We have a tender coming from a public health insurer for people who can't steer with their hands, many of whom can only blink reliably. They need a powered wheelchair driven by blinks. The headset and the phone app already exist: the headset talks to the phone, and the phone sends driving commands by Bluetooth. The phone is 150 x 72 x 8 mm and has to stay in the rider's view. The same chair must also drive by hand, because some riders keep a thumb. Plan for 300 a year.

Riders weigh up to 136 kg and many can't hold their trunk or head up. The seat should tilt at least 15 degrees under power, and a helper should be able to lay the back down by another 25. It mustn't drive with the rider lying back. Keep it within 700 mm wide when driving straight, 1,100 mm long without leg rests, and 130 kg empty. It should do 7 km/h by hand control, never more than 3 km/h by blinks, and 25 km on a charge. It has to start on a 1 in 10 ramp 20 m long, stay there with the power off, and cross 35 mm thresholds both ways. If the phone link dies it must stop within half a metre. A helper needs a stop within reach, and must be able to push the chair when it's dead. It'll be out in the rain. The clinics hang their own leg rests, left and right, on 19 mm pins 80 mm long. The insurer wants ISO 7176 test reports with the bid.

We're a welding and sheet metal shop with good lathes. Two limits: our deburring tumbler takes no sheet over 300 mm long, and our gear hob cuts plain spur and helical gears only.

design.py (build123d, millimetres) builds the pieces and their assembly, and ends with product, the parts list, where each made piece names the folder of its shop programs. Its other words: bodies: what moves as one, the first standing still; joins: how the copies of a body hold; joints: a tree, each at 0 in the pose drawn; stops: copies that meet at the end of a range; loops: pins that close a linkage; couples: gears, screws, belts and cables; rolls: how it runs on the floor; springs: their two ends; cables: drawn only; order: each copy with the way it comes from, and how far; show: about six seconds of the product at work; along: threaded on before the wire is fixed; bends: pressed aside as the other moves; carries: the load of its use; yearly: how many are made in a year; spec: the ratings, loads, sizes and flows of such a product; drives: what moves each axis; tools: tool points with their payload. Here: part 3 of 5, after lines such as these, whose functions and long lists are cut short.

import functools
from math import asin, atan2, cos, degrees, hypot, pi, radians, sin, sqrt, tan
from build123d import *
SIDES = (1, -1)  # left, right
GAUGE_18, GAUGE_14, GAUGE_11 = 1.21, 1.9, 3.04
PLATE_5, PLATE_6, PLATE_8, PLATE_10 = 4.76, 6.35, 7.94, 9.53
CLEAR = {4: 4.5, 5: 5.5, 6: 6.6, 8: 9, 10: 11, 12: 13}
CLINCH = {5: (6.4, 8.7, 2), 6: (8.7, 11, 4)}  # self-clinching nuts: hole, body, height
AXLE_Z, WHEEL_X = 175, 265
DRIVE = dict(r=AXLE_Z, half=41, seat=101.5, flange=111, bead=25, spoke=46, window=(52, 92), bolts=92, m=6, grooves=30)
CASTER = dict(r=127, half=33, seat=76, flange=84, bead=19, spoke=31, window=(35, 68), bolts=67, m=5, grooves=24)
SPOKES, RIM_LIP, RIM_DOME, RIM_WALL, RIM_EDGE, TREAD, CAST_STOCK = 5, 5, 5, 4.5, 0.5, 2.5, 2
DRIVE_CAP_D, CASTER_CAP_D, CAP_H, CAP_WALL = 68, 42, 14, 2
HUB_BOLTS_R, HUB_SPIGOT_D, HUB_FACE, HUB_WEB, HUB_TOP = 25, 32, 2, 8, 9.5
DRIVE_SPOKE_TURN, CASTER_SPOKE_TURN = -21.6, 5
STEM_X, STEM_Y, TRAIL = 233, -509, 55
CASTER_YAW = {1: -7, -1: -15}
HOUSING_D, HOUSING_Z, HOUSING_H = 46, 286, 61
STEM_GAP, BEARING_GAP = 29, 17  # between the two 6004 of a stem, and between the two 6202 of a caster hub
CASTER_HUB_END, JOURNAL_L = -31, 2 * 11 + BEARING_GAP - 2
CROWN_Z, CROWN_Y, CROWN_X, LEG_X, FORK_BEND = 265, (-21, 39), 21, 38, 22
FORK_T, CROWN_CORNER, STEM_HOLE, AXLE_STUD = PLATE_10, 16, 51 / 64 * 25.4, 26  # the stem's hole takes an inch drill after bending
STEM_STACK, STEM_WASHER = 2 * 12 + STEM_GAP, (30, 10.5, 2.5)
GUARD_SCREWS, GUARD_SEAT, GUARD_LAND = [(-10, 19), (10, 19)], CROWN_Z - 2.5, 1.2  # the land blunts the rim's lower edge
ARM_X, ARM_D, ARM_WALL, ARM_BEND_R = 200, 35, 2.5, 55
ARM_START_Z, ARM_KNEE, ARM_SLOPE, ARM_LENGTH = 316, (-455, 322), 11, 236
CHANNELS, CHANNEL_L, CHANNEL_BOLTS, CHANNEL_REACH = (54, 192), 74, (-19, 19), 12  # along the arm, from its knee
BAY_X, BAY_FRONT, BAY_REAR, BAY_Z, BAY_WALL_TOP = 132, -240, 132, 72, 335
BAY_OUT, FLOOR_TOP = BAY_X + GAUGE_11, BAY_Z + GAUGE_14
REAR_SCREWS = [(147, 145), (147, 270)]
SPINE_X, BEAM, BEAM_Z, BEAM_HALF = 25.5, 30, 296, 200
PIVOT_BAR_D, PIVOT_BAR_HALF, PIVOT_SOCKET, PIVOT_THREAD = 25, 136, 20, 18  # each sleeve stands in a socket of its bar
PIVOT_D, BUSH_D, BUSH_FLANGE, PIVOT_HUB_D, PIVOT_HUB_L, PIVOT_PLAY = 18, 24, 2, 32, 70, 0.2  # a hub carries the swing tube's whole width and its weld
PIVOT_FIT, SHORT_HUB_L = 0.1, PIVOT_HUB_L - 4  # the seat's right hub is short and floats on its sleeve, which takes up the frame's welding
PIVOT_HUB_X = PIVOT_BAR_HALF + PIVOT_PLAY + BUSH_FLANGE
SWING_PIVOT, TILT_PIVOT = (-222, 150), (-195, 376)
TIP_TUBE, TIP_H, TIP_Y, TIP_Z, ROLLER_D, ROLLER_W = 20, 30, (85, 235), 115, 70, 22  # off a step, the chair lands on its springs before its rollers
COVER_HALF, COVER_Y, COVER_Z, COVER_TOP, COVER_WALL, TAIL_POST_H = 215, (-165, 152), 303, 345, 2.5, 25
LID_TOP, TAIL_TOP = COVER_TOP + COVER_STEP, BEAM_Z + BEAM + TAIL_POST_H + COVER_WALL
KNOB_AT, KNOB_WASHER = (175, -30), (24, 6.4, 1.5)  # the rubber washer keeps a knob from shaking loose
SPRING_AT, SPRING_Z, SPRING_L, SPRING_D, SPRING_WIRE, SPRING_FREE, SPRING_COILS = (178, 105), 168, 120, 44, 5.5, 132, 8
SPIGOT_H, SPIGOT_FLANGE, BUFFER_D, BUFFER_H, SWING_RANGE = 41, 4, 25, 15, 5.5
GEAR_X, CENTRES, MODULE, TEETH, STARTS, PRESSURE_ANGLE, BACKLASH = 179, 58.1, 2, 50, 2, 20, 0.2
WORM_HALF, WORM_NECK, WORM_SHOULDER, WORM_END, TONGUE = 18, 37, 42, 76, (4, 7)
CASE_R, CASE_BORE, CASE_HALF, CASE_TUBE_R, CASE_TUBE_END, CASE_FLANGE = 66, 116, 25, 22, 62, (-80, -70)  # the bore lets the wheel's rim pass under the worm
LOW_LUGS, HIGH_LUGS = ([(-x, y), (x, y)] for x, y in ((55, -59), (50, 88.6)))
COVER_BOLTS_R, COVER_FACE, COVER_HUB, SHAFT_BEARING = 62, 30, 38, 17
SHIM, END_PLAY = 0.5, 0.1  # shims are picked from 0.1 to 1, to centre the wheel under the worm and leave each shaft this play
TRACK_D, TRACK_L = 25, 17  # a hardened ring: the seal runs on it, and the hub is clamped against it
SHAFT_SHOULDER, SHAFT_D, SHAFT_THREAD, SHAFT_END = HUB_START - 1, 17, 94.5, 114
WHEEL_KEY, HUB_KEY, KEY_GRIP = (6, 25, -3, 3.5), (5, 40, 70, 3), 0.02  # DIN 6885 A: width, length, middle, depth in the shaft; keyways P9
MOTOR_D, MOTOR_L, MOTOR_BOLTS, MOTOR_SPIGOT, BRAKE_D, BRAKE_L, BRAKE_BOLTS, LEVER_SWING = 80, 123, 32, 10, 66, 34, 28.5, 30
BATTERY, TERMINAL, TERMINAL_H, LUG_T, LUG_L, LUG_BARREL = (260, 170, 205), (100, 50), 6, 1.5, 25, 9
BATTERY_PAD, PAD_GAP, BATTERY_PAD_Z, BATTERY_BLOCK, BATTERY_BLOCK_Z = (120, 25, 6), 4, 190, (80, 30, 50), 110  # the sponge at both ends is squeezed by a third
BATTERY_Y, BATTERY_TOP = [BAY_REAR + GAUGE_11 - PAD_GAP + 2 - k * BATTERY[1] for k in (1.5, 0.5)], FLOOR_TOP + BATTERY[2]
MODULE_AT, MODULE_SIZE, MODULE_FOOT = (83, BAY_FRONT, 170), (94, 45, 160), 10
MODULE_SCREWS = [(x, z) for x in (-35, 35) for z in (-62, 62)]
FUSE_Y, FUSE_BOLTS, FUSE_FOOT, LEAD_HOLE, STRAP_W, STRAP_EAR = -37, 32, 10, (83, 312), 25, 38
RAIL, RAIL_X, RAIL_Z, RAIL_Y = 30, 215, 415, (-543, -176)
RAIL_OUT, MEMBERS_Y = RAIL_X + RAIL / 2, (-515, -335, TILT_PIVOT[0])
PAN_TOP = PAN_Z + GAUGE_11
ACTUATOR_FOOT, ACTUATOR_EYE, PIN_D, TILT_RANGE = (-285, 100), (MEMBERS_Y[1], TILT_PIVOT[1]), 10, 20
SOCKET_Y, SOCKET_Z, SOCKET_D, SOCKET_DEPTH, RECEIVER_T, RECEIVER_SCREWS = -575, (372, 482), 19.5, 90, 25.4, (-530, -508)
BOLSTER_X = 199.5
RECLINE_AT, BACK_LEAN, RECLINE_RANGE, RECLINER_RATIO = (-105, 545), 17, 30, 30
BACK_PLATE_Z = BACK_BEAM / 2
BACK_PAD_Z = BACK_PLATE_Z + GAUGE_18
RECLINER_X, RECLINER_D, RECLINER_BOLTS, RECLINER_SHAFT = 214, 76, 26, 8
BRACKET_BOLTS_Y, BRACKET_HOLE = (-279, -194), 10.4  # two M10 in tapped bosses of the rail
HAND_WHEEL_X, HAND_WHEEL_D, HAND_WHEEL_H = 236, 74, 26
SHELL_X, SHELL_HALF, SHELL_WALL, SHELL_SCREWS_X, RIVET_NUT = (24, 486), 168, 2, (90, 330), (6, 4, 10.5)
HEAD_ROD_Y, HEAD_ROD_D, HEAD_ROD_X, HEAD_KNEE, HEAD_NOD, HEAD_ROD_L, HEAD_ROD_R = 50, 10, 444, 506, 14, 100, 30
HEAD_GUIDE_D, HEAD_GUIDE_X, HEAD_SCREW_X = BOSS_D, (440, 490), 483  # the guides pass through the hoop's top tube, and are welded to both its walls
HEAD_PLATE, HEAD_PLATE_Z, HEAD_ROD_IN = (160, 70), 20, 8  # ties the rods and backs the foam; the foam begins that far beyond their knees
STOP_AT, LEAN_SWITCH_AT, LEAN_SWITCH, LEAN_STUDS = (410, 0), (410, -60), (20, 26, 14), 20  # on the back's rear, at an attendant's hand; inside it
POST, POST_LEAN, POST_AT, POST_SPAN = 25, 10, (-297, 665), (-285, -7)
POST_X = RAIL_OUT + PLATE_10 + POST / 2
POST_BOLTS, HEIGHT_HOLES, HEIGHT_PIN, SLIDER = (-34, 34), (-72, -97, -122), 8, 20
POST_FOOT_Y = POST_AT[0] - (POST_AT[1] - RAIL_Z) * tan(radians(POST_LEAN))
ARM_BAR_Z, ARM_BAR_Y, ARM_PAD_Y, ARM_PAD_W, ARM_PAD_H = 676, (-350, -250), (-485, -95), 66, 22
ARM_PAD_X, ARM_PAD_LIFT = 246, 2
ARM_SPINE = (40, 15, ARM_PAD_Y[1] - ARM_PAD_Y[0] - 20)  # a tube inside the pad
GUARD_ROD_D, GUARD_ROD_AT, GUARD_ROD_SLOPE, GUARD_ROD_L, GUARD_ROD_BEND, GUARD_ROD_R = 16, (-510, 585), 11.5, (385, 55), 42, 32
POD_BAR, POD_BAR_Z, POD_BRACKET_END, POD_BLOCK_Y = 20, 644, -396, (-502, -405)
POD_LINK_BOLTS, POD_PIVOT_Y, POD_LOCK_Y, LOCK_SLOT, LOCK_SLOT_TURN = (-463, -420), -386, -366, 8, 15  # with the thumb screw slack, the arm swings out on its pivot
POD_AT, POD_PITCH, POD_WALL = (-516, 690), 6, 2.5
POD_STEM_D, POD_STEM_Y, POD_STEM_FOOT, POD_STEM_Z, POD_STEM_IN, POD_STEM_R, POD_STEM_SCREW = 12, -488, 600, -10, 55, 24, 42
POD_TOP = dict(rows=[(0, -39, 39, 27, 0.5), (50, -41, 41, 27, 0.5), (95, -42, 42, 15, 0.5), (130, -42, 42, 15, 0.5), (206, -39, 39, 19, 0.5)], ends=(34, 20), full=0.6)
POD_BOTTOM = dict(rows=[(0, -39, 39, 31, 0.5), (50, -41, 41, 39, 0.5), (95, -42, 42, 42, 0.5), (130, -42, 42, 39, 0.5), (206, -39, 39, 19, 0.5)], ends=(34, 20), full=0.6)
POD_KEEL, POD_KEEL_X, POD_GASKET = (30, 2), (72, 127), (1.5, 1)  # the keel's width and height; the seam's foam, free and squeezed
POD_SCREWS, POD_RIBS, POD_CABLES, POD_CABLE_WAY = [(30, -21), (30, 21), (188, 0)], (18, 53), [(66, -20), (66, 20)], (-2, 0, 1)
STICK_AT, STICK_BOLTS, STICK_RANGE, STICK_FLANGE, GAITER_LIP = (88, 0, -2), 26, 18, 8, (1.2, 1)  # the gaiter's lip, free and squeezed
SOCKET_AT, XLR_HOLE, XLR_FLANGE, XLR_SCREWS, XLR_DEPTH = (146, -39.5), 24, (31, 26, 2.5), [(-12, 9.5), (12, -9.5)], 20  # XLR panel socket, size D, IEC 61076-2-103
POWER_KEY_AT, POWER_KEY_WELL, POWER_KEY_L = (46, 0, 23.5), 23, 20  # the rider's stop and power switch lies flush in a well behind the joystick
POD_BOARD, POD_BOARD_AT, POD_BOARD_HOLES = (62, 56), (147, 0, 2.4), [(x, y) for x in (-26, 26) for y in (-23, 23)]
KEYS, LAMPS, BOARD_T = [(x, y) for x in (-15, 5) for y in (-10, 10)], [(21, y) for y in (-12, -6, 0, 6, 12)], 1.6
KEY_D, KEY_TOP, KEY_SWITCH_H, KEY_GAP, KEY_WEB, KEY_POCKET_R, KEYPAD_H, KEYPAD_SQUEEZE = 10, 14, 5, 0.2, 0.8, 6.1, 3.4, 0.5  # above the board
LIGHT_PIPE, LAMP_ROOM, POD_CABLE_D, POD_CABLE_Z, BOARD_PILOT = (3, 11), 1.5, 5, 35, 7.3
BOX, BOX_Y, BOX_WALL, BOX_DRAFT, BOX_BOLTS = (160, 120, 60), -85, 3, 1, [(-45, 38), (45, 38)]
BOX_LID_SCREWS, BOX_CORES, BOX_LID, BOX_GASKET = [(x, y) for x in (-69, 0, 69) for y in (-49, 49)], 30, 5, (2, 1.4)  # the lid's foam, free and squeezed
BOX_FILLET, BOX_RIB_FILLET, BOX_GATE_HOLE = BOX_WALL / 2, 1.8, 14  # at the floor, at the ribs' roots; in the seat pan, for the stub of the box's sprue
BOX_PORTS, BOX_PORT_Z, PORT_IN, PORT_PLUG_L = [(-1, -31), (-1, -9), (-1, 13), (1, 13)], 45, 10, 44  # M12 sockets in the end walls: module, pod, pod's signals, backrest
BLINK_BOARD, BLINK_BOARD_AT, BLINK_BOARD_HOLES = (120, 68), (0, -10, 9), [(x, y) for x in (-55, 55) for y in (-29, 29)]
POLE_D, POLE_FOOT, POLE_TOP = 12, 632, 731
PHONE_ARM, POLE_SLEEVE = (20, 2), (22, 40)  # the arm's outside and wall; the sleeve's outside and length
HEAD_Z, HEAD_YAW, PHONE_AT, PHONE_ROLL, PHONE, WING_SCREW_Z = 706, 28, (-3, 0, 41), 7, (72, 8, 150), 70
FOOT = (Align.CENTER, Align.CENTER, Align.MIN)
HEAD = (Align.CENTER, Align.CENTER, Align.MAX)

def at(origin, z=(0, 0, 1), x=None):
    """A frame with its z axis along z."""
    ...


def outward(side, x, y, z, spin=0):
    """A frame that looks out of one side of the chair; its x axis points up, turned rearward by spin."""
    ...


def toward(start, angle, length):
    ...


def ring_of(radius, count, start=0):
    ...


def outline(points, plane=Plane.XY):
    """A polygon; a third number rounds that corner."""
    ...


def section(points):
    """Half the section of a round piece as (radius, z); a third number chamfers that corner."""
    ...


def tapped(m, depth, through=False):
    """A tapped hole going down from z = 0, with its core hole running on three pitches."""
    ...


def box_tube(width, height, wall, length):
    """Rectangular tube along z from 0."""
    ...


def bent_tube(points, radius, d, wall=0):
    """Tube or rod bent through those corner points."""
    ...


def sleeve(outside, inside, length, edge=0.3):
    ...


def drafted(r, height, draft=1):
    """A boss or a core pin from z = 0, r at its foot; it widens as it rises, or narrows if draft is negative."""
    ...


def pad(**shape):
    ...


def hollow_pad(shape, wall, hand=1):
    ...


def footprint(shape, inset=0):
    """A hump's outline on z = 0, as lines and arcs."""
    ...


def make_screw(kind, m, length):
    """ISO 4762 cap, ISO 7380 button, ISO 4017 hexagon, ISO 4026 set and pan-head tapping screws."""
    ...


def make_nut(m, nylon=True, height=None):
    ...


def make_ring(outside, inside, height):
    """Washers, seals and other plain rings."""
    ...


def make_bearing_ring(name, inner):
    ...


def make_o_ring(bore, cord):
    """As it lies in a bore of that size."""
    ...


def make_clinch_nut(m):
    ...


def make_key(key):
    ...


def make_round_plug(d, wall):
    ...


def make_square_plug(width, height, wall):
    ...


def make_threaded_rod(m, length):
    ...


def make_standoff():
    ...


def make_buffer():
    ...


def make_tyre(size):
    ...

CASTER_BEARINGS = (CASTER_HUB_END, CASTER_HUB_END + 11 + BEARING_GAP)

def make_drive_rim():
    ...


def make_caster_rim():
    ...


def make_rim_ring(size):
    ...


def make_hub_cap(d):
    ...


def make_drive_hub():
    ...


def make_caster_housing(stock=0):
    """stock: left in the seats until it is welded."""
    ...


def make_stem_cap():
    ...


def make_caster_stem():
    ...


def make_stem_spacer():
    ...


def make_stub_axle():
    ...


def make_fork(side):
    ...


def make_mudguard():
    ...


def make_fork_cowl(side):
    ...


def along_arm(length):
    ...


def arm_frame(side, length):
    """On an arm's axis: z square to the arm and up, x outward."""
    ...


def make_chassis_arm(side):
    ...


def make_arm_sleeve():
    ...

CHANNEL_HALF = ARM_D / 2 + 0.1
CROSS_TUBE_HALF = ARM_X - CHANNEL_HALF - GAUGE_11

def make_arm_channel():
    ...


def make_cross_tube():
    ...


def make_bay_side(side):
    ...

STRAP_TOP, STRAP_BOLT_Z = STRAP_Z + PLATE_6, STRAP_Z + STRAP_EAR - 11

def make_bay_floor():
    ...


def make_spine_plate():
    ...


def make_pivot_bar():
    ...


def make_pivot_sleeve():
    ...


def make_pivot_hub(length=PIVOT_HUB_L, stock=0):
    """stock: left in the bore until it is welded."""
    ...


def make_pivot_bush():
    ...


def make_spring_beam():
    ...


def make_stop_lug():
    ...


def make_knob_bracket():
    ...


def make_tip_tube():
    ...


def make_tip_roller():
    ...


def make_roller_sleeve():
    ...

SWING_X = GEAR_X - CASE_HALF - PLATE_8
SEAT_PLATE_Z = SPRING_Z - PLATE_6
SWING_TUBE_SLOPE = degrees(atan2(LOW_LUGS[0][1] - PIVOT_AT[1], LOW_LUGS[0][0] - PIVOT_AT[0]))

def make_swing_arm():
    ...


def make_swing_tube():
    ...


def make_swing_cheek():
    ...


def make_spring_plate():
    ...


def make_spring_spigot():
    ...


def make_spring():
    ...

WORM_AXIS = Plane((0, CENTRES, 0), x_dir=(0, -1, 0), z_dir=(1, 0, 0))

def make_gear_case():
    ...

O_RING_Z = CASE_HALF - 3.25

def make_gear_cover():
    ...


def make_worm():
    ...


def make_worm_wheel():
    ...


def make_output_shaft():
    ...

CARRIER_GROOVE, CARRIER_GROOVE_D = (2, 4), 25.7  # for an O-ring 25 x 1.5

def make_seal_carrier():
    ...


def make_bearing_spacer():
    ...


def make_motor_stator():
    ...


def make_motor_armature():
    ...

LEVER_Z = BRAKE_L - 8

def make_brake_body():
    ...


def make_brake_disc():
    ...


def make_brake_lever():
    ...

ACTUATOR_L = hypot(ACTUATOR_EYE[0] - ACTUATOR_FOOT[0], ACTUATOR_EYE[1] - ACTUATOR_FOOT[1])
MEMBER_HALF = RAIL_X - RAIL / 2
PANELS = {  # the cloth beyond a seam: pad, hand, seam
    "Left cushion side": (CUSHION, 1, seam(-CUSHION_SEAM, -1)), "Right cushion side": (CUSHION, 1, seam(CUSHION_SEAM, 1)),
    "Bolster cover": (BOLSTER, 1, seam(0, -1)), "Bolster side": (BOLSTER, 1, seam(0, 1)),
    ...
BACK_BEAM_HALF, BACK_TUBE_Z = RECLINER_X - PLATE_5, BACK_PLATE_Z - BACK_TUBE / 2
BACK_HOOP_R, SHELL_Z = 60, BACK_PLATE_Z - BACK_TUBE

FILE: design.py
SHAFT_SPAN = (-RAIL_OUT - PLATE_5 - 0.3, HAND_WHEEL_X + 16)


def make_recliner_shaft():
    with BuildPart() as shaft:
        with BuildSketch(Plane.XY.offset(SHAFT_SPAN[0])):
            RegularPolygon(RECLINER_SHAFT / 2, 6, major_radius=False)
        extrude(amount=SHAFT_SPAN[1] - SHAFT_SPAN[0])
        with Locations(at((0, 0, SHAFT_SPAN[0]), (0, 0, -1)), at((0, 0, SHAFT_SPAN[1]))):
            add(tapped(4, 11), mode=Mode.SUBTRACT)
    return shaft.part


def make_hand_wheel():
    r, socket, under = HAND_WHEEL_D / 2, SHAFT_SPAN[1] - HAND_WHEEL_X, HAND_WHEEL_H - 3
    with BuildPart() as wheel:
        revolve(outline([(0, -0.9), (7, -0.9), (7.4, under, 1.5), (r - 4.6, under, 3), (r - 4.2, 0), (r, 0), (r - 0.5, HAND_WHEEL_H, 7), (0, HAND_WHEEL_H)], Plane.XZ), Axis.Z)
        with PolarLocations(r + 3.5, 14):
            add(drafted(5, HAND_WHEEL_H, 1), mode=Mode.SUBTRACT)  # flutes
        with BuildSketch(Plane.XY.offset(socket)):
            RegularPolygon(RECLINER_SHAFT / 2 + 0.05, 6, major_radius=False)
        extrude(amount=-socket - 1, taper=-0.6, mode=Mode.SUBTRACT)
        with Locations((0, 0, socket + 3)):
            add(drafted(4.2, HAND_WHEEL_H), mode=Mode.SUBTRACT)
        Hole(CLEAR[4] / 2)
    return wheel.part


def make_shaft_button():
    with BuildPart() as button:
        revolve(section([(CLEAR[4] / 2, 0), (12, 0), (12, 3, 1), (CLEAR[4] / 2, 3)]), Axis.Z)
    return button.part


def make_head_guide():
    length = HEAD_GUIDE_X[1] - HEAD_GUIDE_X[0]
    with BuildPart() as guide:
        add(sleeve(HEAD_GUIDE_D, HEAD_ROD_D + 0.3, length, 0.5))
        with Locations(at((0, 0, HEAD_SCREW_X - HEAD_GUIDE_X[0]), (1, 0, 0))):
            Cylinder(2.5, HEAD_GUIDE_D, align=FOOT, mode=Mode.SUBTRACT)
    return guide.part


HEAD_ROD = [(HEAD_ROD_X, 0, 0), (HEAD_KNEE, 0, 0), (HEAD_KNEE + HEAD_ROD_L * cos(radians(HEAD_NOD)), 0, HEAD_ROD_L * sin(radians(HEAD_NOD)))]


def make_head_rod():
    return bent_tube(HEAD_ROD, HEAD_ROD_R, HEAD_ROD_D)


def make_head_plate():
    with BuildPart() as plate:
        with BuildSketch():
            RectangleRounded(*HEAD_PLATE, 15)
        extrude(amount=GAUGE_14)
    return plate.part


# ---------------------------------------------------------------- armrests (posts along z, x across the chair)
def make_post_plate():
    with BuildPart() as plate:
        with BuildSketch():
            RectangleRounded(RAIL + 4, 2 * POST_BOLTS[1] + 28, 8)
            with Locations(*[(0, b) for b in POST_BOLTS]):
                Circle(CLEAR[8] / 2, mode=Mode.SUBTRACT)
        extrude(amount=PLATE_10)
    return plate.part


def make_post():
    with BuildPart() as post:
        with Locations((0, 0, POST_SPAN[0])):
            add(box_tube(POST, POST, 2, POST_SPAN[1] - POST_SPAN[0]))
        with Locations(at((0, 0, HEIGHT_HOLES[0]), (1, 0, 0))):
            Hole(HEIGHT_PIN / 2 + 0.1)
    return post.part


SLIDER_SPAN = (HEIGHT_HOLES[-1] - 50, (ARM_BAR_Z - POST_AT[1]) / cos(radians(POST_LEAN)))


def make_post_slider():
    with BuildPart() as slider:
        with Locations((0, 0, SLIDER_SPAN[0])):
            add(box_tube(SLIDER, SLIDER, 2, SLIDER_SPAN[1] - SLIDER_SPAN[0] + 10))
        split(bisect_by=Plane((0, 0, SLIDER_SPAN[1]), z_dir=(0, -sin(radians(POST_LEAN)), cos(radians(POST_LEAN)))), keep=Keep.BOTTOM)
        with Locations(*[at((0, 0, z), (1, 0, 0)) for z in HEIGHT_HOLES]):
            Hole(HEIGHT_PIN / 2 + 0.1)
    return slider.part


def make_arm_bar():
    return box_tube(POST, POST, 2, ARM_BAR_Y[1] - ARM_BAR_Y[0])


def make_arm_spine():
    return box_tube(*ARM_SPINE[:2], 1.5, ARM_SPINE[2])


def make_arm_pad():
    with BuildPart() as arm_pad:  # self-skinning foam; the spine lies in its underside
        with BuildSketch():
            RectangleRounded(ARM_PAD_W, ARM_PAD_Y[1] - ARM_PAD_Y[0], 18)
        extrude(amount=ARM_PAD_H, taper=2)
        fillet(arm_pad.edges().group_by(Axis.Z)[-1], 5)
        with BuildSketch():
            RectangleRounded(ARM_SPINE[0] + 1.5, ARM_SPINE[2] + 2, 2)
        extrude(amount=ARM_SPINE[1] - ARM_PAD_LIFT, taper=2, mode=Mode.SUBTRACT)
    return arm_pad.part


GUARD_KNEE = toward(GUARD_ROD_AT, GUARD_ROD_SLOPE, GUARD_ROD_L[0])
GUARD_ROD = [(0, *GUARD_ROD_AT), (0, *GUARD_KNEE), (0, *toward(GUARD_KNEE, GUARD_ROD_SLOPE - GUARD_ROD_BEND, GUARD_ROD_L[1]))]


def make_guard_rod():
    return bent_tube(GUARD_ROD, GUARD_ROD_R, GUARD_ROD_D, 1.5)


# ---------------------------------------------------------------- control pod
POD_BRACKET_L = POST_AT[0] - (POST_AT[1] - POD_BAR_Z) * tan(radians(POST_LEAN)) - POST / 2 / cos(radians(POST_LEAN)) - POD_BRACKET_END


def lock_slot():
    """The thumb screw leaves the bracket by this slot, and stops at its end."""
    with BuildSketch() as slot:
        with Locations(Pos(0, POD_LOCK_Y - POD_BRACKET_END) * Rot(0, 0, -LOCK_SLOT_TURN) * Pos(POD_BAR / 2 - 3.05, 0)):
            SlotOverall(POD_BAR, LOCK_SLOT)
    return slot.sketch


def make_pod_bracket():
    with BuildPart() as bracket:  # z to the rear, y down, x toward the rider
        Box(POD_BAR, POD_BAR, POD_BRACKET_L + 10, align=FOOT)
        split(bisect_by=Plane((0, 0, POD_BRACKET_L), z_dir=(0, sin(radians(POST_LEAN)), cos(radians(POST_LEAN)))), keep=Keep.BOTTOM)
        with Locations(at((0, 0, POD_PIVOT_Y - POD_BRACKET_END), (0, 1, 0))):
            Hole(3.05)
        extrude(Plane.XZ * lock_slot(), POD_BAR, both=True, mode=Mode.SUBTRACT)
    return bracket.part


def make_pod_block():
    with BuildPart() as block:
        Box(POD_BAR, POD_BAR, POD_BLOCK_Y[1] - POD_BLOCK_Y[0], align=FOOT)
        with Locations(*[at((0, 0, y - POD_BLOCK_Y[0]), (0, 1, 0)) for y in POD_LINK_BOLTS]):
            Hole(CLEAR[6] / 2)
        with Locations(at((0, 0, POD_STEM_Y - POD_BLOCK_Y[0]), (0, 1, 0))):
            Hole(POD_STEM_D / 2 + 0.1)
        Cylinder(3, POD_STEM_Y - POD_BLOCK_Y[0], align=FOOT, mode=Mode.SUBTRACT)
    return block.part


def make_pod_link():
    with BuildPart() as link:
        with BuildSketch():
            with Locations((0, (POD_LINK_BOLTS[0] + POD_LOCK_Y) / 2)):
                SlotCenterToCenter(POD_LOCK_Y - POD_LINK_BOLTS[0], POD_BAR, rotation=90)
            with Locations(*[(0, y) for y in (*POD_LINK_BOLTS, POD_PIVOT_Y)]):
                Circle(3.1, mode=Mode.SUBTRACT)
            with Locations((0, POD_LOCK_Y)):
                Circle(CLINCH[6][0] / 2, mode=Mode.SUBTRACT)  # the lower link has a clinch nut here
        extrude(amount=GAUGE_11)
    return link.part


POD = Plane((-POST_X, *POD_AT), x_dir=(0, -cos(radians(POD_PITCH)), sin(radians(POD_PITCH))), z_dir=(0, sin(radians(POD_PITCH)), cos(radians(POD_PITCH))))
POD_STEM_END = POD.from_local_coords((POD_STEM_IN, 0, POD_STEM_Z))
POD_STEM = [(-POST_X, POD_STEM_Y, POD_STEM_FOOT), (-POST_X, POD_STEM_Y, POD_STEM_END.Z - (POD_STEM_Y - POD_STEM_END.Y) * tan(radians(POD_PITCH))), tuple(POD_STEM_END)]


def make_pod_stem():
    with BuildPart() as stem:
        add(bent_tube(POD_STEM, POD_STEM_R, POD_STEM_D))
        with Locations(POD.location * Pos(POD_STEM_SCREW, 0, POD_STEM_Z)):
            Cylinder(2.5, 20, mode=Mode.SUBTRACT)
    return stem.part


def on_pod_board(points, z=0):
    return [(POD_BOARD_AT[0] + x, y, POD_BOARD_AT[2] + BOARD_T + z) for x, y in points]


STICK_EAR, STICK_HOLE_R, KEY_FOOT = 3, 19.2, KEY_SWITCH_H + KEY_GAP


def make_pod_top():
    screws, ears, posts = [(*p, 0) for p in POD_SCREWS], [(STICK_AT[0], s * STICK_BOLTS, STICK_EAR) for s in SIDES], on_pod_board(POD_BOARD_HOLES)
    collar, well = [(STICK_AT[0], 0, STICK_FLANGE + GAITER_LIP[1])], [(*POWER_KEY_AT[:2], POWER_KEY_AT[2] - POD_WALL)]
    with BuildPart() as inside:  # collars press the keypad's mat and the gaiter's lip tight
        for places, r in ((screws + ears + posts, 3), (on_pod_board(KEYS, KEYPAD_H - KEYPAD_SQUEEZE), 8.5), (collar, STICK_HOLE_R + 1.6), (well, POWER_KEY_WELL / 2 + 2)):
            with Locations(*places):
                add(drafted(r, 30))
        add(pad(**POD_TOP, inset=1), mode=Mode.INTERSECT)
    with BuildPart() as top:
        add(hollow_pad(POD_TOP, POD_WALL))
        split(bisect_by=Plane.XY.offset(POD_GASKET[1]))  # the rim stands on the gasket, the screws' bosses on the lower shell
        add(inside.part)
        for places, r, depth in ((screws[:2], 1.25, 20), (screws[2:], 1.25, 14.5), (ears + posts, 1.2, BOARD_PILOT), (on_pod_board(LAMPS), LIGHT_PIPE[0] / 2 + 0.2, 30), (on_pod_board(KEYS), KEY_D / 2 + 0.35, 30),
                                 (on_pod_board(KEYS), KEY_POCKET_R + KEY_WEB + 0.3, KEY_FOOT + 1.2), ([(STICK_AT[0], 0, 0)], STICK_HOLE_R, 40)):
            with Locations(*places):
                add(drafted(r, depth, -0.6), mode=Mode.SUBTRACT)
        with Locations(POWER_KEY_AT):
            add(drafted(POWER_KEY_WELL / 2, 10), mode=Mode.SUBTRACT)
            Cylinder(8.1, 10, mode=Mode.SUBTRACT)  # 16 mm panel hole
    return top.part


def make_pod_gasket():
    with BuildPart() as gasket:
        with BuildSketch():
            add(footprint(POD_TOP))
            add(footprint(POD_TOP, POD_WALL), mode=Mode.SUBTRACT)
        extrude(amount=POD_GASKET[0])
    return gasket.part


def pod_belly(inset=0):
    """The lower shell, solid, with its keel and a level seat for the charging socket; inset: less its wall."""
    (width, height), (start, end) = POD_KEEL, POD_KEEL_X
    with BuildPart() as keel:
        with BuildSketch(Plane.XY.offset(50)):
            with Locations(((start + end) / 2, 0)):
                RectangleRounded(end - start - 2 * inset, width - 2 * inset, 8 - inset)
        extrude(amount=-25, taper=-3)
        add(pad(**POD_BOTTOM, inset=inset - height), mode=Mode.INTERSECT)
    with BuildPart() as belly:
        add(pad(**POD_BOTTOM, inset=inset))
        add(keel.part)
        with BuildSketch(Plane.XY.offset(-SOCKET_AT[1] - inset)):
            with Locations((SOCKET_AT[0], 0)):
                RectangleRounded(XLR_FLANGE[0] + 3 - 2 * inset, XLR_FLANGE[1] + 3 - 2 * inset, 5 - inset)
        extrude(amount=-15, taper=-1.5)
    return belly.part


POD_STEM_SEAT = POD_STEM_Z - POD_STEM_D / 2 - 3


def pod_bottom_moulding():
    """Drawn open side down, as it lies in the mould."""
    socket_screws = [(SOCKET_AT[0] + x, -y, -SOCKET_AT[1] - 8.5) for x, y in XLR_SCREWS]
    with BuildPart() as inside:
        with Locations(*POD_SCREWS):
            add(drafted(5, 50))
        with Locations(*socket_screws):
            add(drafted(2.7, 8))
        with Locations((POD_STEM_SCREW, 0, POD_STEM_D / 2 - POD_STEM_Z)):
            add(drafted(6.6, 40))
        with BuildSketch(Plane.XY.offset(-POD_STEM_Z)):  # two ribs cradle the stem
            with Locations(*[(x, 0) for x in POD_RIBS]):
                Rectangle(1.6, 90)
        extrude(amount=34, taper=-0.6)
        with Locations(at((0, 0, -POD_STEM_Z), (1, 0, 0))):
            Cylinder(POD_STEM_D / 2 + 0.05, 2 * POD_STEM_IN, mode=Mode.SUBTRACT)
        add(pod_belly(1), mode=Mode.INTERSECT)
    with BuildPart() as bottom:
        add(pod_belly())
        add(pod_belly(POD_WALL), mode=Mode.SUBTRACT)
        add(inside.part)
        fillet([e for e in bottom.edges(Select.NEW) if e.length > 10 and abs(e.center().X - SOCKET_AT[0]) > XLR_FLANGE[0]], POD_WALL / 2)  # roots of ribs and bosses
        with Locations((SOCKET_AT[0], 0, -SOCKET_AT[1])):
            Cylinder(XLR_HOLE / 2, 10, mode=Mode.SUBTRACT)
        with Locations(*socket_screws):
            Cylinder(1.15, 20, mode=Mode.SUBTRACT)
        for places, r, clear in (([(*p, 3) for p in POD_SCREWS], 3.1, 1.6), ([(POD_STEM_SCREW, 0, -POD_STEM_SEAT)], 4.6, CLEAR[5] / 2)):
            with Locations(*places):
                add(drafted(r, 45), mode=Mode.SUBTRACT)
                Cylinder(clear, 3.1, align=HEAD, mode=Mode.SUBTRACT)
    return bottom.part


def make_pod_bottom():
    with BuildPart() as bottom:
        add(pod_bottom_moulding())
        with Locations(at((0, 0, -POD_STEM_Z), (1, 0, 0))):
            Cylinder(POD_STEM_D / 2 + 0.1, 24, mode=Mode.SUBTRACT)
        with Locations(*[at((*p, POD_CABLE_Z), POD_CABLE_WAY) * Pos(0, 0, 5) for p in POD_CABLES]):
            Cylinder(POD_CABLE_D / 2 + 0.1, 34, mode=Mode.SUBTRACT)
    return bottom.part


def make_joystick_base():
    centre = STICK_AT[2]
    with BuildPart() as base:
        revolve(section([(0, -20), (17, -20), (17, 0), (20.5, 0), (20.5, STICK_FLANGE), (12, STICK_FLANGE), (5.5, centre + 3), (0, centre + 3)]), Axis.Z)
        with BuildSketch():
            SlotCenterToCenter(2 * STICK_BOLTS, 9, rotation=90)
        extrude(amount=STICK_EAR)
        with Locations((0, 0, centre)):
            Sphere(7.05, mode=Mode.SUBTRACT)
            with Locations((0, 0, 3)):
                Cone(5.5, 12, 5 - centre, align=FOOT, mode=Mode.SUBTRACT)
        with Locations(*[(0, s * STICK_BOLTS) for s in SIDES]):
            Hole(1.6)
    return base.part


def make_joystick_disc():
    with BuildPart() as stick:
        Sphere(7)
        revolve(section([(0, 0), (2.5, 0), (2.5, 17), (11, 20), (11, 24, 1.5), (0, 23)]), Axis.Z)
    return stick.part


def make_joystick_gaiter():
    lip, r = STICK_FLANGE + GAITER_LIP[0], STICK_HOLE_R - 0.6
    with BuildPart() as gaiter:  # it fills the shell's opening, and grips the stick's neck
        revolve(outline([(r - 0.6, STICK_FLANGE), (20.5, STICK_FLANGE), (20.5, lip), (r, lip), (r, 13.6, 2), (2.5, 14.8), (2.5, 14.2), (r - 0.6, 13, 1.4)], Plane.XZ), Axis.Z)
    return gaiter.part


def make_power_key():
    with BuildPart() as key:
        revolve(section([(0, -POWER_KEY_L), (6.5, -POWER_KEY_L), (6.5, -12), (8, -12), (8, 0), (9.5, 0), (9.5, 1.5, 0.6), (7, 1.5), (7, 3.4, 0.6), (0, 3.4)]), Axis.Z)
    return key.part


def make_board(size, holes):
    with BuildPart() as board:
        with BuildSketch():
            RectangleRounded(*size, 3)
            with Locations(*holes):
                Circle(1.6, mode=Mode.SUBTRACT)
        extrude(amount=BOARD_T)
    return board.part


def key_pocket(out=0):
    """The room under a key, for its switch; out: grown by that much."""
    r = KEY_POCKET_R + out
    with BuildPart() as pocket:
        revolve(section([(0, 0), (r + 0.1, 0), (r, KEYPAD_H), (r - KEY_FOOT + KEYPAD_H, KEY_FOOT), (0, KEY_FOOT)]), Axis.Z)
    return pocket.part


def make_keypad():
    with BuildPart() as keypad:  # each key stands on a thin conical web, 0.2 over a switch 6 x 6 x 5 of 0.25 travel
        with BuildSketch():
            with Locations((sum(x for x, _ in KEYS) / len(KEYS), 0)):
                RectangleRounded(38, 38, 9)
        extrude(amount=KEYPAD_H, taper=1)
        with Locations(*KEYS):
            add(key_pocket(KEY_WEB))
            with Locations((0, 0, KEY_FOOT)):
                Cone(KEY_D / 2, KEY_D / 2 - 0.3, KEY_TOP - KEY_FOOT, align=FOOT)
            add(key_pocket(), mode=Mode.SUBTRACT)
    return keypad.part

def make_charge_socket():
    length, width, thick = XLR_FLANGE
    with BuildPart() as socket:  # its mouth looks down, and takes the plug's barrel of 19 / 16
        with BuildSketch():
            RectangleRounded(length, width, 3.5)
            with Locations(*XLR_SCREWS):
                Circle(1.6, mode=Mode.SUBTRACT)
        extrude(amount=-thick)
        Cylinder(XLR_HOLE / 2 - 0.2, XLR_DEPTH, align=FOOT)
        revolve(section([(7.85, -thick), (9.65, -thick), (9.65, 14), (7.85, 14)]), Axis.Z, mode=Mode.SUBTRACT)
        with Locations((0, 0, -thick)), PolarLocations(4.1, 3, angular_range=270):
            Cylinder(1.25, 14, align=FOOT, mode=Mode.SUBTRACT)
    return socket.part


# ---------------------------------------------------------------- blink interface
BOX_TOP = BOX[2] + BOX_GASKET[1]


def on_blink_board(points):
    return [(BLINK_BOARD_AT[0] + x, BLINK_BOARD_AT[1] + y, BLINK_BOARD_AT[2]) for x, y in points]


def box_moulding():
    length, width, height = BOX
    with BuildPart() as box:
        with BuildSketch(Plane.XY.offset(height)):
            RectangleRounded(length, width, 7)
        extrude(amount=-height, taper=BOX_DRAFT)
        fillet(box.edges().group_by(Axis.Z)[0], BOX_FILLET + BOX_WALL)
        with BuildSketch(Plane.XY.offset(height)):
            RectangleRounded(length - 2 * BOX_WALL, width - 2 * BOX_WALL, 4)
        extrude(amount=BOX_WALL - height, taper=BOX_DRAFT, mode=Mode.SUBTRACT)
        for x, y in BOX_LID_SCREWS:  # bosses, on which the lid stops, each tied to a wall by a rib
            with Locations((x, y, 1)):
                add(drafted(3.6, BOX_TOP - 1, -0.6), rotation=(0, 0, 90 if y > 0 else -90))
            with BuildSketch(Plane.XY.offset(2)):
                with Locations((x, y * (1 + 5 / abs(y)))):
                    Rectangle(2.6, 7.6)
            extrude(amount=height - 4, taper=0.6)
        with Locations(*[(x, y, 1) for x, y, _ in on_blink_board(BLINK_BOARD_HOLES)]):
            add(drafted(3.2, BLINK_BOARD_AT[2] - 1, -1))
        fillet([e for e in box.edges() if e.length > height / 2 and any(0.5 < abs(e.center().X - x) < 1.5 for x, _ in BOX_LID_SCREWS)], BOX_RIB_FILLET)
        fillet(box.edges().filter_by_position(Axis.Z, BOX_WALL - 0.1, BOX_WALL + 0.1), BOX_FILLET)
        with Locations(*[(*p, BOX_TOP - 12) for p in BOX_LID_SCREWS]):
            add(drafted(1.08, 12, 0.6), mode=Mode.SUBTRACT)
        with Locations(*BOX_LID_SCREWS):
            add(drafted(2, BOX_CORES, -1), mode=Mode.SUBTRACT)  # cores the bosses out
        with Locations(*on_blink_board(BLINK_BOARD_HOLES)):
            Cylinder(1.15, BOARD_PILOT, align=HEAD, mode=Mode.SUBTRACT)
        with Locations(*BOX_BOLTS):
            Hole(CLEAR[5] / 2)
    return box.part


def box_wall(way, along, z):
    """On the outside of a drafted wall, looking out of it."""
    lean, reach = radians(BOX_DRAFT), abs(way[0] * BOX[0] + way[1] * BOX[1]) / 2
    reach -= (BOX[2] - z) * tan(lean)
    return at((way[0] * reach + abs(way[1]) * along, way[1] * reach + abs(way[0]) * along, z), (way[0] * cos(lean), way[1] * cos(lean), -sin(lean)), (way[1], -way[0], 0))


PORT_SEATS, BOX_SIDE = [box_wall((way, 0), y, BOX_PORT_Z) for way, y in BOX_PORTS], BOX_WALL * cos(radians(BOX_DRAFT))


def make_interface_box():
    with BuildPart() as box:
        add(box_moulding())
        with Locations(*PORT_SEATS):
            Cylinder(6.2, 10, mode=Mode.SUBTRACT)
    return box.part


def make_interface_lid():
    with BuildPart() as lid:
        with BuildSketch():
            RectangleRounded(*BOX[:2], 7)
            with Locations(*BOX_LID_SCREWS):
                Circle(1.8, mode=Mode.SUBTRACT)
        extrude(amount=BOX_LID)
    return lid.part


def make_lid_gasket():
    with BuildPart() as gasket:
        with BuildSketch():
            RectangleRounded(*BOX[:2], 7)
            RectangleRounded(BOX[0] - 2 * BOX_WALL, BOX[1] - 2 * BOX_WALL, 4, mode=Mode.SUBTRACT)
        extrude(amount=BOX_GASKET[0])
    return gasket.part


# ---------------------------------------------------------------- phone pole
def make_phone_arm():
    foot, post = Vector(RAIL_X, SOCKET_Y, POD_BAR_Z), Vector(POST_X, POD_BRACKET_END + POD_BRACKET_L, POD_BAR_Z)
    with BuildPart() as arm:  # from the pole's sleeve, on which it is notched, to the front of the left armrest post
        with Locations(at(foot, post - foot)):
            add(make_ring(PHONE_ARM[0], PHONE_ARM[0] - 2 * PHONE_ARM[1], (post - foot).length + 10))
        split(bisect_by=Plane(post, z_dir=(0, cos(radians(POST_LEAN)), -sin(radians(POST_LEAN)))), keep=Keep.BOTTOM)
        with Locations((RAIL_X, SOCKET_Y, POD_BAR_Z)):
            Cylinder(POLE_SLEEVE[0] / 2, 80, mode=Mode.SUBTRACT)
    return arm.part


def make_pole_sleeve():
    outside, length = POLE_SLEEVE
    with BuildPart() as holder:
        add(sleeve(outside, POLE_D + 0.2, length))
        with Locations(at((0, 0, length / 2), (0, -1, 0))):
            Cylinder(2.5, outside, align=FOOT, mode=Mode.SUBTRACT)
    return holder.part


def make_phone_pole():
    return make_ring(POLE_D, 0, POLE_TOP - POLE_FOOT)


PHONE_FRAME = Location(PHONE_AT, (0, PHONE_ROLL, 0))
CLAMP_SPINE = 7


def make_pole_head():
    with BuildPart() as head:
        with BuildSketch():
            RectangleRounded(42, 24, 8)
        extrude(amount=PHONE_AT[2] - 8)
        with Locations(PHONE_FRAME):
            add(extrude(outline([(-9, -14), (9, -14), (9, 40, 20), (12, WING_SCREW_Z + 16, 11), (-12, WING_SCREW_Z + 16, 11), (-9, 40, 20)], Plane.YZ.offset(-CLAMP_SPINE)), -8, mode=Mode.PRIVATE))
            with Locations(at((0, 0, WING_SCREW_Z), (1, 0, 0))):
                Hole(CLEAR[6] / 2)
        Cylinder(POLE_D / 2 + 0.1, POLE_TOP - HEAD_Z, align=FOOT, mode=Mode.SUBTRACT)
    return head.part


def make_phone_clamp():
    width, thick, _ = PHONE
    with BuildPart() as clamp:  # spine and sprung jaw as one
        extrude(outline([(-CLAMP_SPINE, 30, 3), (2.5, 30), (2.5, 128, 2), (-CLAMP_SPINE, 128, 6)], Plane.XZ), thick / 2 + 3, both=True)
        extrude(outline([(0, -thick / 2 - 3), (width + 3, -thick / 2 - 3, 3), (width + 3, thick / 2 + 2, 2), (width - 2.5, thick / 2 + 2), (width - 2.5, 0), (0, 0)], Plane.XY.offset(95)), 19)
        Box(width, thick, 300, align=(Align.MIN, Align.CENTER, Align.CENTER), mode=Mode.SUBTRACT)
        with Locations(at((-CLAMP_SPINE, 0, WING_SCREW_Z), (1, 0, 0))):
            Cylinder(3, CLAMP_SPINE, align=FOOT, mode=Mode.SUBTRACT)
    return clamp.part


def make_phone():
    width, thick, height = PHONE
    with BuildPart() as phone:
        with BuildSketch(Plane.XZ):
            with Locations((width / 2, height / 2)):
                RectangleRounded(width, height, 9)
        extrude(amount=thick / 2, both=True)
        fillet(phone.edges().filter_by(Plane.XZ), 2)
        with BuildSketch(Plane.XZ.offset(thick / 2)):
            with Locations((15, height - 15)):
                RectangleRounded(11, 19, 3)  # camera
            with Locations((28, height - 21)):
                Circle(2)  # its flash
        extrude(amount=-1, mode=Mode.SUBTRACT)
    return phone.part


# ---------------------------------------------------------------- where things stand
def upright(side, x, thickness, y=0, z=0):
    """For a plate drawn in y and z of the chair, whose inner face lies x from the middle."""
    return at((x if side > 0 else -x - thickness, y, z), (1, 0, 0), (0, 1, 0))


def level(side, x, y, z, thickness):
    """For a level plate whose x runs outward; on the right it lies upside down."""
    return at((side * x, y, z + thickness * (side < 0)), (0, 0, side), (side, 0, 0))


def lengthwise(x, y, z):
    return at((x, y, z), (0, 1, 0), (1, 0, 0))


def both_ends(x, span, z):
    return [at((x, y, z), (0, way, 0), (1, 0, 0)) for y, way in zip(span, (-1, 1))]


def up(z):
    return Pos(0, 0, z)


def down(x, y, z):
    return at((x, y, z), (0, 0, -1), (1, 0, 0))


def copies(piece, places):
    return [place * piece for place in places]


def pair(piece, frames, *places):
    """The piece at those places of the left frame, then of the right one."""
    return [frames[side] * place * piece for side in SIDES for place in places or [Pos()]]


def sided(frame):
    return {side: frame(side) for side in SIDES}


WHEEL = sided(lambda s: outward(s, WHEEL_X, 0, AXLE_Z, DRIVE_SPOKE_TURN))
SHAFT = sided(lambda s: outward(s, GEAR_X, 0, AXLE_Z, DRIVE_SPOKE_TURN))
CASE = sided(lambda s: at((s * GEAR_X, 0, AXLE_Z), (1, 0, 0), (0, 1, 0)))
OUTER_COVER = sided(lambda s: outward(s, GEAR_X, 0, AXLE_Z))
WORM = sided(lambda s: CASE[s] * WORM_AXIS.location)
MOTOR = sided(lambda s: at((s * GEAR_X, CASE_FLANGE[0], AXLE_Z + CENTRES), (0, -1, 0), (0, 0, 1)))
SWING = sided(lambda s: outward(s, PIVOT_HUB_X, *SWING_PIVOT))
TILT = sided(lambda s: outward(s, PIVOT_HUB_X, *TILT_PIVOT))
SPRING = sided(lambda s: Pos(s * SPRING_AT[0], SPRING_AT[1], SPRING_Z))
SWING_TUBES = sided(lambda s: at((s * GEAR_X, *SWING_PIVOT), (0, *toward((0, 0), SWING_TUBE_SLOPE, 1)), (1, 0, 0)))
ROLLER = sided(lambda s: outward(s, BAY_OUT + TIP_TUBE, TIP_Y[1], TIP_Z))
HOUSING = sided(lambda s: Pos(s * STEM_X, STEM_Y, HOUSING_Z))
FORK = sided(lambda s: Location((s * STEM_X, STEM_Y, 0), (0, 0, CASTER_YAW[s])))
CASTER_HUB = sided(lambda s: FORK[s] * outward(s, 0, TRAIL, CASTER["r"], CASTER_SPOKE_TURN))
POSTS = sided(lambda s: at((s * POST_X, *POST_AT), (0, sin(radians(POST_LEAN)), cos(radians(POST_LEAN))), (s, 0, 0)))
GUARD_RODS = sided(lambda s: Pos(s * (POST_X + POST / 2 + GUARD_ROD_D / 2), 0))
GUARD_ROD_ENDS = [at(end, Vector(end) - Vector(GUARD_ROD[1])) for end in GUARD_ROD[::2]]
ARM_PADS = sided(lambda s: Pos(s * ARM_PAD_X, sum(ARM_PAD_Y) / 2, ARM_BAR_Z + POST))
BACK = at((0, *RECLINE_AT), (0, -cos(radians(BACK_LEAN)), sin(radians(BACK_LEAN))), (0, sin(radians(BACK_LEAN)), cos(radians(BACK_LEAN))))
BACK_PADS = BACK * up(BACK_PAD_Z)
RECLINER = sided(lambda s: outward(s, RECLINER_X, *RECLINE_AT))
RECLINER_BACK = sided(lambda s: outward(s, RECLINER_X, *RECLINE_AT, 90 + BACK_LEAN))
NOD = (cos(radians(HEAD_NOD)), sin(radians(HEAD_NOD)))
HEADREST_AT = BACK * at((HEAD_KNEE + HEAD_ROD_IN * NOD[0], 0, BACK_TUBE_Z + HEAD_ROD_IN * NOD[1]), (NOD[0], 0, NOD[1]), (-NOD[1], 0, NOD[0]))
STOP_SEAT, LEAN_SEAT = BACK * down(*STOP_AT, SHELL_Z - SHELL_WALL), BACK * down(*LEAN_SWITCH_AT, BACK_PLATE_Z)
BOLSTERS, SEAM = sided(lambda s: Pos(s * BOLSTER_X, 0, PAN_TOP) * Rot(0, 0, 90)), {name: plane.location for name, (_, _, plane) in PANELS.items()}
ACTUATOR_WAY = (0, (ACTUATOR_EYE[0] - ACTUATOR_FOOT[0]) / ACTUATOR_L, (ACTUATOR_EYE[1] - ACTUATOR_FOOT[1]) / ACTUATOR_L)
ACTUATOR = at((0, *ACTUATOR_FOOT), ACTUATOR_WAY, (1, 0, 0))
CLEVIS = [outward(-1, SPINE_X + GAUGE_11, *p) for p in (ACTUATOR_FOOT, ACTUATOR_EYE)]
BOX_AT, PAD_FRAME = Pos(0, BOX_Y, PAN_TOP), at((0, 0, PAN_TOP), x=(0, 1, 0))
PORTS, XLR = [BOX_AT * seat for seat in PORT_SEATS], POD.location * Pos(SOCKET_AT[0], 0, SOCKET_AT[1])
POLE_HEAD = Location((RAIL_X, SOCKET_Y, HEAD_Z), (0, 0, HEAD_YAW))
FLIP = Rot(180, 0, 0)
PLUG_Z = MODULE_AT[2] + MODULE_SIZE[2] / 2
FRONT_POSTS, REAR_POSTS = BATTERY_Y[0] + TERMINAL[1], BATTERY_Y[1] - TERMINAL[1]  # the batteries face each other
CABLE_LUGS = [Location((s * TERMINAL[0], y, BATTERY_TOP + TERMINAL_H), (0, 0, turn)) for s, y, turn in ((-1, FRONT_POSTS, 0), (-1, REAR_POSTS, 0), (1, REAR_POSTS, 180), (1, FRONT_POSTS, -90))]
FUSE = at((0, FUSE_Y, STRAP_TOP), x=(0, 1, 0))
POD_TIES = [POD.location * FLIP * at((*p, POD_CABLE_Z), POD_CABLE_WAY, (0, p[1], 0)) * up(-12.5) for p in POD_CABLES]  # a pull on a cable draws its tie against the shell

if __name__ == "__main__":
    pivot = lambda piece, *places: pair(piece, SWING, *places) + pair(piece, TILT, *places)
    hub_ends, float_z = lambda start, length: (up(start), up(start + length) * FLIP), (PIVOT_HUB_L - SHORT_HUB_L) / 2
    hubs, stem_bearings, slides = [*SWING.values(), TILT[1]], (up(0), up(12 + STEM_GAP)), [at((s * BAY_X, y, BATTERY_PAD_Z), (-s, 0, 0), (0, 1, 0)) for s in SIDES for y in BATTERY_Y]
    clamp_bolts = [arm_frame(s, c + b) for s in SIDES for c in CHANNELS for b in CHANNEL_BOLTS]
    rail_bolts, bracket_bolts = ([outward(s, MEMBER_HALF, y, RAIL_Z) for s in SIDES for y in ys] for ys in ([POST_FOOT_Y + b for b in POST_BOLTS], BRACKET_BOLTS_Y))
    cover_bolts = [turn * Pos(*p, COVER_FACE) for turn in (Pos(), FLIP) for p in ring_of(COVER_BOLTS_R, 4, 45)]
    worm_bearings, link_z = (up(-WORM_SHOULDER - 8), up(WORM_SHOULDER)), POD_BAR / 2 + GAUGE_11
    assembly = Compound(children=[
        make_bay_floor(),  # Bay floor-1
        make_bay_side(1),  # Left bay side-1
        make_bay_side(-1),  # Right bay side-1
        *copies(make_clinch_nut(5), [lengthwise(MODULE_AT[0] + x, BAY_FRONT + GAUGE_14, MODULE_AT[2] + z) for x, z in MODULE_SCREWS]),  # Module nut
        *copies(make_clinch_nut(6), [at((s * x, BAY_REAR, z), (0, -1, 0)) for s in SIDES for x, z in REAR_SCREWS]),  # Door nut
        *copies(make_pivot_bar(), [outward(1, 0, *p) for p in (SWING_PIVOT, TILT_PIVOT)]),  # Pivot bar
        *copies(make_spine_plate(), [upright(s, SPINE_X, GAUGE_11) for s in SIDES]),  # Spine plate
        *copies(make_cross_tube(), [outward(1, -CROSS_TUBE_HALF, *along_arm(c)) for c in CHANNELS]),  # Cross tube
        *copies(make_arm_channel(), [arm_frame(s, c) for s in SIDES for c in CHANNELS]),  # Arm channel
        outward(1, -BEAM_HALF, SPRING_AT[1], BEAM_Z + BEAM / 2) * make_spring_beam(),  # Spring beam-1
        *copies(make_stop_lug(), [level(s, BAY_OUT, SPRING_AT[1], SEAT_PLATE_Z - BUFFER_H - PLATE_6, PLATE_6) for s in SIDES]),  # Stop lug
        *copies(make_knob_bracket(), [at((s * BAY_OUT, KNOB_AT[1], LID_TOP - COVER_WALL), x=(s, 0, 0)) for s in SIDES]),  # Knob bracket
        *copies(make_clinch_nut(6), [down(s * KNOB_AT[0], KNOB_AT[1], LID_TOP - COVER_WALL - GAUGE_11) for s in SIDES]),  # Knob nut
        *copies(make_tip_tube(), [at((s * (BAY_OUT + TIP_TUBE / 2), TIP_Y[0], TIP_Z), (0, 1, 0), (s, 0, 0)) for s in SIDES]),  # Anti-tip tube
        *copies(make_square_plug(TIP_TUBE, TIP_H, 2), [place for s in SIDES for place in both_ends(s * (BAY_OUT + TIP_TUBE / 2), (TIP_Y[0], TIP_Y[1] + 15), TIP_Z)]),  # Anti-tip plug
        make_chassis_arm(1),  # Left chassis arm-1
        make_chassis_arm(-1),  # Right chassis arm-1
        *pair(make_caster_housing(), HOUSING),  # Caster housing
        *copies(make_arm_sleeve(), [b * up(-ARM_D / 2) for b in clamp_bolts]),  # Arm sleeve
        *copies(make_screw("button", 8, 55), [b * up(CHANNEL_HALF + GAUGE_11) for b in clamp_bolts]),  # Arm bolt
        *copies(make_nut(8), [b * FLIP * up(CHANNEL_HALF + GAUGE_11) for b in clamp_bolts]),  # Arm nut
        *copies(make_round_plug(ARM_D, ARM_WALL), [arm_frame(s, ARM_LENGTH) * Rot(-90 * s, 0, 0) for s in SIDES]),  # Arm plug
        *pair(make_tip_roller(), ROLLER, up(0.3)),  # Anti-tip roller
        *pair(make_roller_sleeve(), ROLLER, up(2 - TIP_TUBE)),  # Roller sleeve
        *pair(make_ring(16, 8.4, 1.6), ROLLER, up(ROLLER_W + 0.6)),  # Roller washer
        *pair(make_screw("button", 8, 55), ROLLER, FLIP * up(TIP_TUBE)),  # Roller bolt
        *pair(make_nut(8), ROLLER, up(ROLLER_W + 2.2)),  # Roller nut
        *copies(make_pivot_hub(), hubs),  # Pivot hub
        TILT[-1] * up(float_z) * make_pivot_hub(SHORT_HUB_L),  # Short pivot hub-1
        *copies(make_pivot_bush(), [hub * end for hub in hubs for end in hub_ends(0, PIVOT_HUB_L)] + [TILT[-1] * end for end in hub_ends(float_z, SHORT_HUB_L)]),  # Pivot bush
        *pivot(make_pivot_sleeve(), up(PIVOT_BAR_HALF - PIVOT_SOCKET - PIVOT_HUB_X)),  # Pivot sleeve
        *pivot(make_ring(24, 13, 2.5), up(PIVOT_HUB_L + BUSH_FLANGE + PIVOT_PLAY)),  # Pivot washer
        *pivot(make_screw("cap", 12, 110), up(PIVOT_HUB_L + BUSH_FLANGE + PIVOT_PLAY + 2.5)),  # Pivot screw
        *copies(make_swing_arm(), [upright(s, SWING_X, PLATE_8, 0, AXLE_Z) for s in SIDES]),  # Swing arm
        *pair(make_swing_tube(), SWING_TUBES),  # Swing tube
        *copies(make_swing_cheek(), [upright(s, GEAR_X + CASE_HALF, PLATE_5, 0, AXLE_Z) for s in SIDES]),  # Swing cheek
        *copies(make_spring_plate(), [level(s, *SPRING_AT, SEAT_PLATE_Z, PLATE_6) for s in SIDES]),  # Spring plate
        *pair(make_spring_spigot(), SPRING, up(0), up(BEAM_Z - SPRING_Z) * FLIP),  # Spring spigot
        *pair(make_buffer(), SPRING, up(-PLATE_6) * FLIP, up(SPIGOT_H)),  # Buffer
        *pair(make_spring(), SPRING, up(SPIGOT_FLANGE)),  # Spring
        *pair(make_threaded_rod(6, 60), SPRING, up(BEAM_Z + BEAM - SPRING_Z + 12)),  # Spigot stud
        *pair(make_standoff(), SPRING, up(BEAM_Z + BEAM - SPRING_Z)),  # Tail post
        *pair(make_gear_case(), CASE),  # Gear case
        *pair(make_gear_cover(), OUTER_COVER, Pos(), FLIP),  # Gear cover
        *pair(make_o_ring(CASE_BORE, 2), OUTER_COVER, up(O_RING_Z), up(-O_RING_Z)),  # Cover ring
        *pair(make_screw("cap", 4, 12), OUTER_COVER, *cover_bolts),  # Cover screw
        *pair(make_ring(35, TRACK_D, 7), OUTER_COVER, up(COVER_HUB - 7.5)),  # Output seal
        *pair(make_ring(41.9, 30, SHIM), OUTER_COVER, up(SHAFT_BEARING + 12), up(-SHAFT_BEARING - 12 - SHIM)),  # Output shim
        *pair(sleeve(TRACK_D, 20, TRACK_L), SHAFT, up(SHAFT_BEARING + 12)),  # Seal track
        *pair(make_ring(35, 0, 7), OUTER_COVER, up(0.5 - COVER_HUB)),  # Bore plug
        *pair(make_bearing_ring("6004", False), SHAFT, up(SHAFT_BEARING), up(-SHAFT_BEARING - 12)),  # Output bearing outer
        *pair(make_bearing_ring("6004", True), SHAFT, up(SHAFT_BEARING), up(-SHAFT_BEARING - 12)),  # Output bearing inner
        *pair(make_output_shaft(), SHAFT),  # Output shaft
        *pair(make_key(WHEEL_KEY), SHAFT, at((10 - WHEEL_KEY[3], 0, WHEEL_KEY[2]), (1, 0, 0), (0, 0, 1))),  # Wheel key
        *pair(make_key(HUB_KEY), SHAFT, at((SHAFT_D / 2 - HUB_KEY[3], 0, HUB_KEY[2]), (1, 0, 0), (0, 0, 1))),  # Hub key
        *pair(make_worm_wheel(), SHAFT),  # Worm wheel
        *pair(make_worm(), WORM),  # Worm
        *pair(make_bearing_ring("6001", False), WORM, *worm_bearings),  # Worm bearing outer
        *pair(make_bearing_ring("6001", True), WORM, *worm_bearings),  # Worm bearing inner
        *pair(make_ring(27.9, 20, SHIM), WORM, up(-WORM_SHOULDER - 8 - SHIM)),  # Worm shim
        *pair(make_seal_carrier(), WORM, up(CASE_FLANGE[0] + MOTOR_SPIGOT)),  # Seal carrier
        *pair(make_o_ring(28, 1.5), WORM, up(CASE_FLANGE[0] + MOTOR_SPIGOT + sum(CARRIER_GROOVE) / 2)),  # Carrier ring
        *pair(make_ring(22, 12, 7), WORM, up(-WORM_SHOULDER - 18)),  # Worm seal
        *pair(make_motor_stator(), MOTOR),  # Motor stator
        *pair(make_motor_armature(), MOTOR),  # Motor armature
        *pair(make_screw("cap", 6, 20), WORM, *[Pos(0, s * MOTOR_BOLTS, CASE_FLANGE[1]) for s in SIDES]),  # Motor screw
        *pair(make_brake_body(), MOTOR, up(MOTOR_L)),  # Brake body
        *pair(make_brake_disc(), MOTOR, up(MOTOR_L)),  # Brake disc
        *pair(make_brake_lever(), MOTOR, up(MOTOR_L + LEVER_Z)),  # Brake lever
        *pair(make_screw("cap", 4, 40), MOTOR, *[Pos(0, s * BRAKE_BOLTS, MOTOR_L + BRAKE_L) for s in SIDES]),  # Brake screw
        *copies(make_screw("cap", 8, 60), [outward(s, GEAR_X + CASE_HALF, y, AXLE_Z + z) for s in SIDES for y, z in HIGH_LUGS]),  # Lug screw
        *copies(make_screw("cap", 8, 65), [outward(s, GEAR_X + CASE_HALF + PLATE_5, y, AXLE_Z + z) for s in SIDES for y, z in LOW_LUGS]),  # Cheek screw
        *pair(make_drive_hub(), WHEEL),  # Drive hub
        *pair(make_ring(24, 13, 2.5), WHEEL, up(HUB_TOP)),  # Hub washer
        *pair(make_nut(12), WHEEL, up(HUB_TOP + 2.5)),  # Hub nut
        *pair(make_drive_rim(), WHEEL),  # Drive rim
        *pair(make_tyre(DRIVE), WHEEL),  # Drive tyre
        *pair(make_rim_ring(DRIVE), WHEEL, up(-DRIVE["bead"] - PLATE_5)),  # Drive rim ring
        *pair(make_screw("button", 6, 16), WHEEL, *[down(*p, -DRIVE["bead"] - PLATE_5) for p in ring_of(DRIVE["bolts"], SPOKES)]),  # Drive ring screw
        *pair(make_screw("cap", 6, 16), WHEEL, *[Pos(*p, HUB_FACE + HUB_WEB) for p in ring_of(HUB_BOLTS_R, SPOKES)]),  # Wheel screw
        *pair(make_hub_cap(DRIVE_CAP_D), WHEEL, up(DRIVE["bead"] + RIM_LIP + RIM_DOME)),  # Drive cap
        FORK[1] * make_fork(1),  # Left fork-1
        FORK[-1] * make_fork(-1),  # Right fork-1
        FORK[1] * make_fork_cowl(1),  # Left fork cowl-1
        FORK[-1] * make_fork_cowl(-1),  # Right fork cowl-1
        *pair(make_caster_stem(), FORK, up(CROWN_Z + FORK_T)),  # Caster stem
        *pair(make_mudguard(), FORK),  # Mudguard
        *pair(make_screw("tapping", 3.5, 19), FORK, *[down(*p, GUARD_SEAT) for p in GUARD_SCREWS]),  # Mudguard screw
        *pair(make_bearing_ring("6004", False), HOUSING, *stem_bearings),  # Stem bearing outer
        *pair(make_bearing_ring("6004", True), HOUSING, *stem_bearings),  # Stem bearing inner
        *pair(make_stem_spacer(), HOUSING, up(12)),  # Stem spacer
        *pair(make_ring(*STEM_WASHER), HOUSING, up(STEM_STACK)),  # Stem washer
        *pair(make_screw("button", 10, 20), HOUSING, up(STEM_STACK + STEM_WASHER[2])),  # Swivel screw
        *pair(make_bearing_ring("6202", False), CASTER_HUB, *map(up, CASTER_BEARINGS)),  # Caster bearing outer
        *pair(make_bearing_ring("6202", True), CASTER_HUB, *map(up, CASTER_BEARINGS)),  # Caster bearing inner
        *pair(make_bearing_spacer(), CASTER_HUB, up(CASTER_HUB_END + 11)),  # Bearing spacer
        *pair(make_ring(24, 13, 2.5), CASTER_HUB, up(CASTER_BEARINGS[1] + 11)),  # Caster washer
        *pair(make_nut(12), CASTER_HUB, up(CASTER_BEARINGS[1] + 13.5)),  # Caster nut
        *pair(make_stem_cap(), HOUSING, up(HOUSING_H)),  # Stem cap
        *pair(make_stub_axle(), CASTER_HUB, up(-LEG_X)),  # Stub axle
        *pair(make_nut(12), CASTER_HUB, FLIP * up(LEG_X + FORK_T)),  # Axle nut
        *pair(make_caster_rim(), CASTER_HUB),  # Caster rim
        *pair(make_tyre(CASTER), CASTER_HUB),  # Caster tyre
        *pair(make_rim_ring(CASTER), CASTER_HUB, up(-CASTER["bead"] - PLATE_5)),  # Caster rim ring
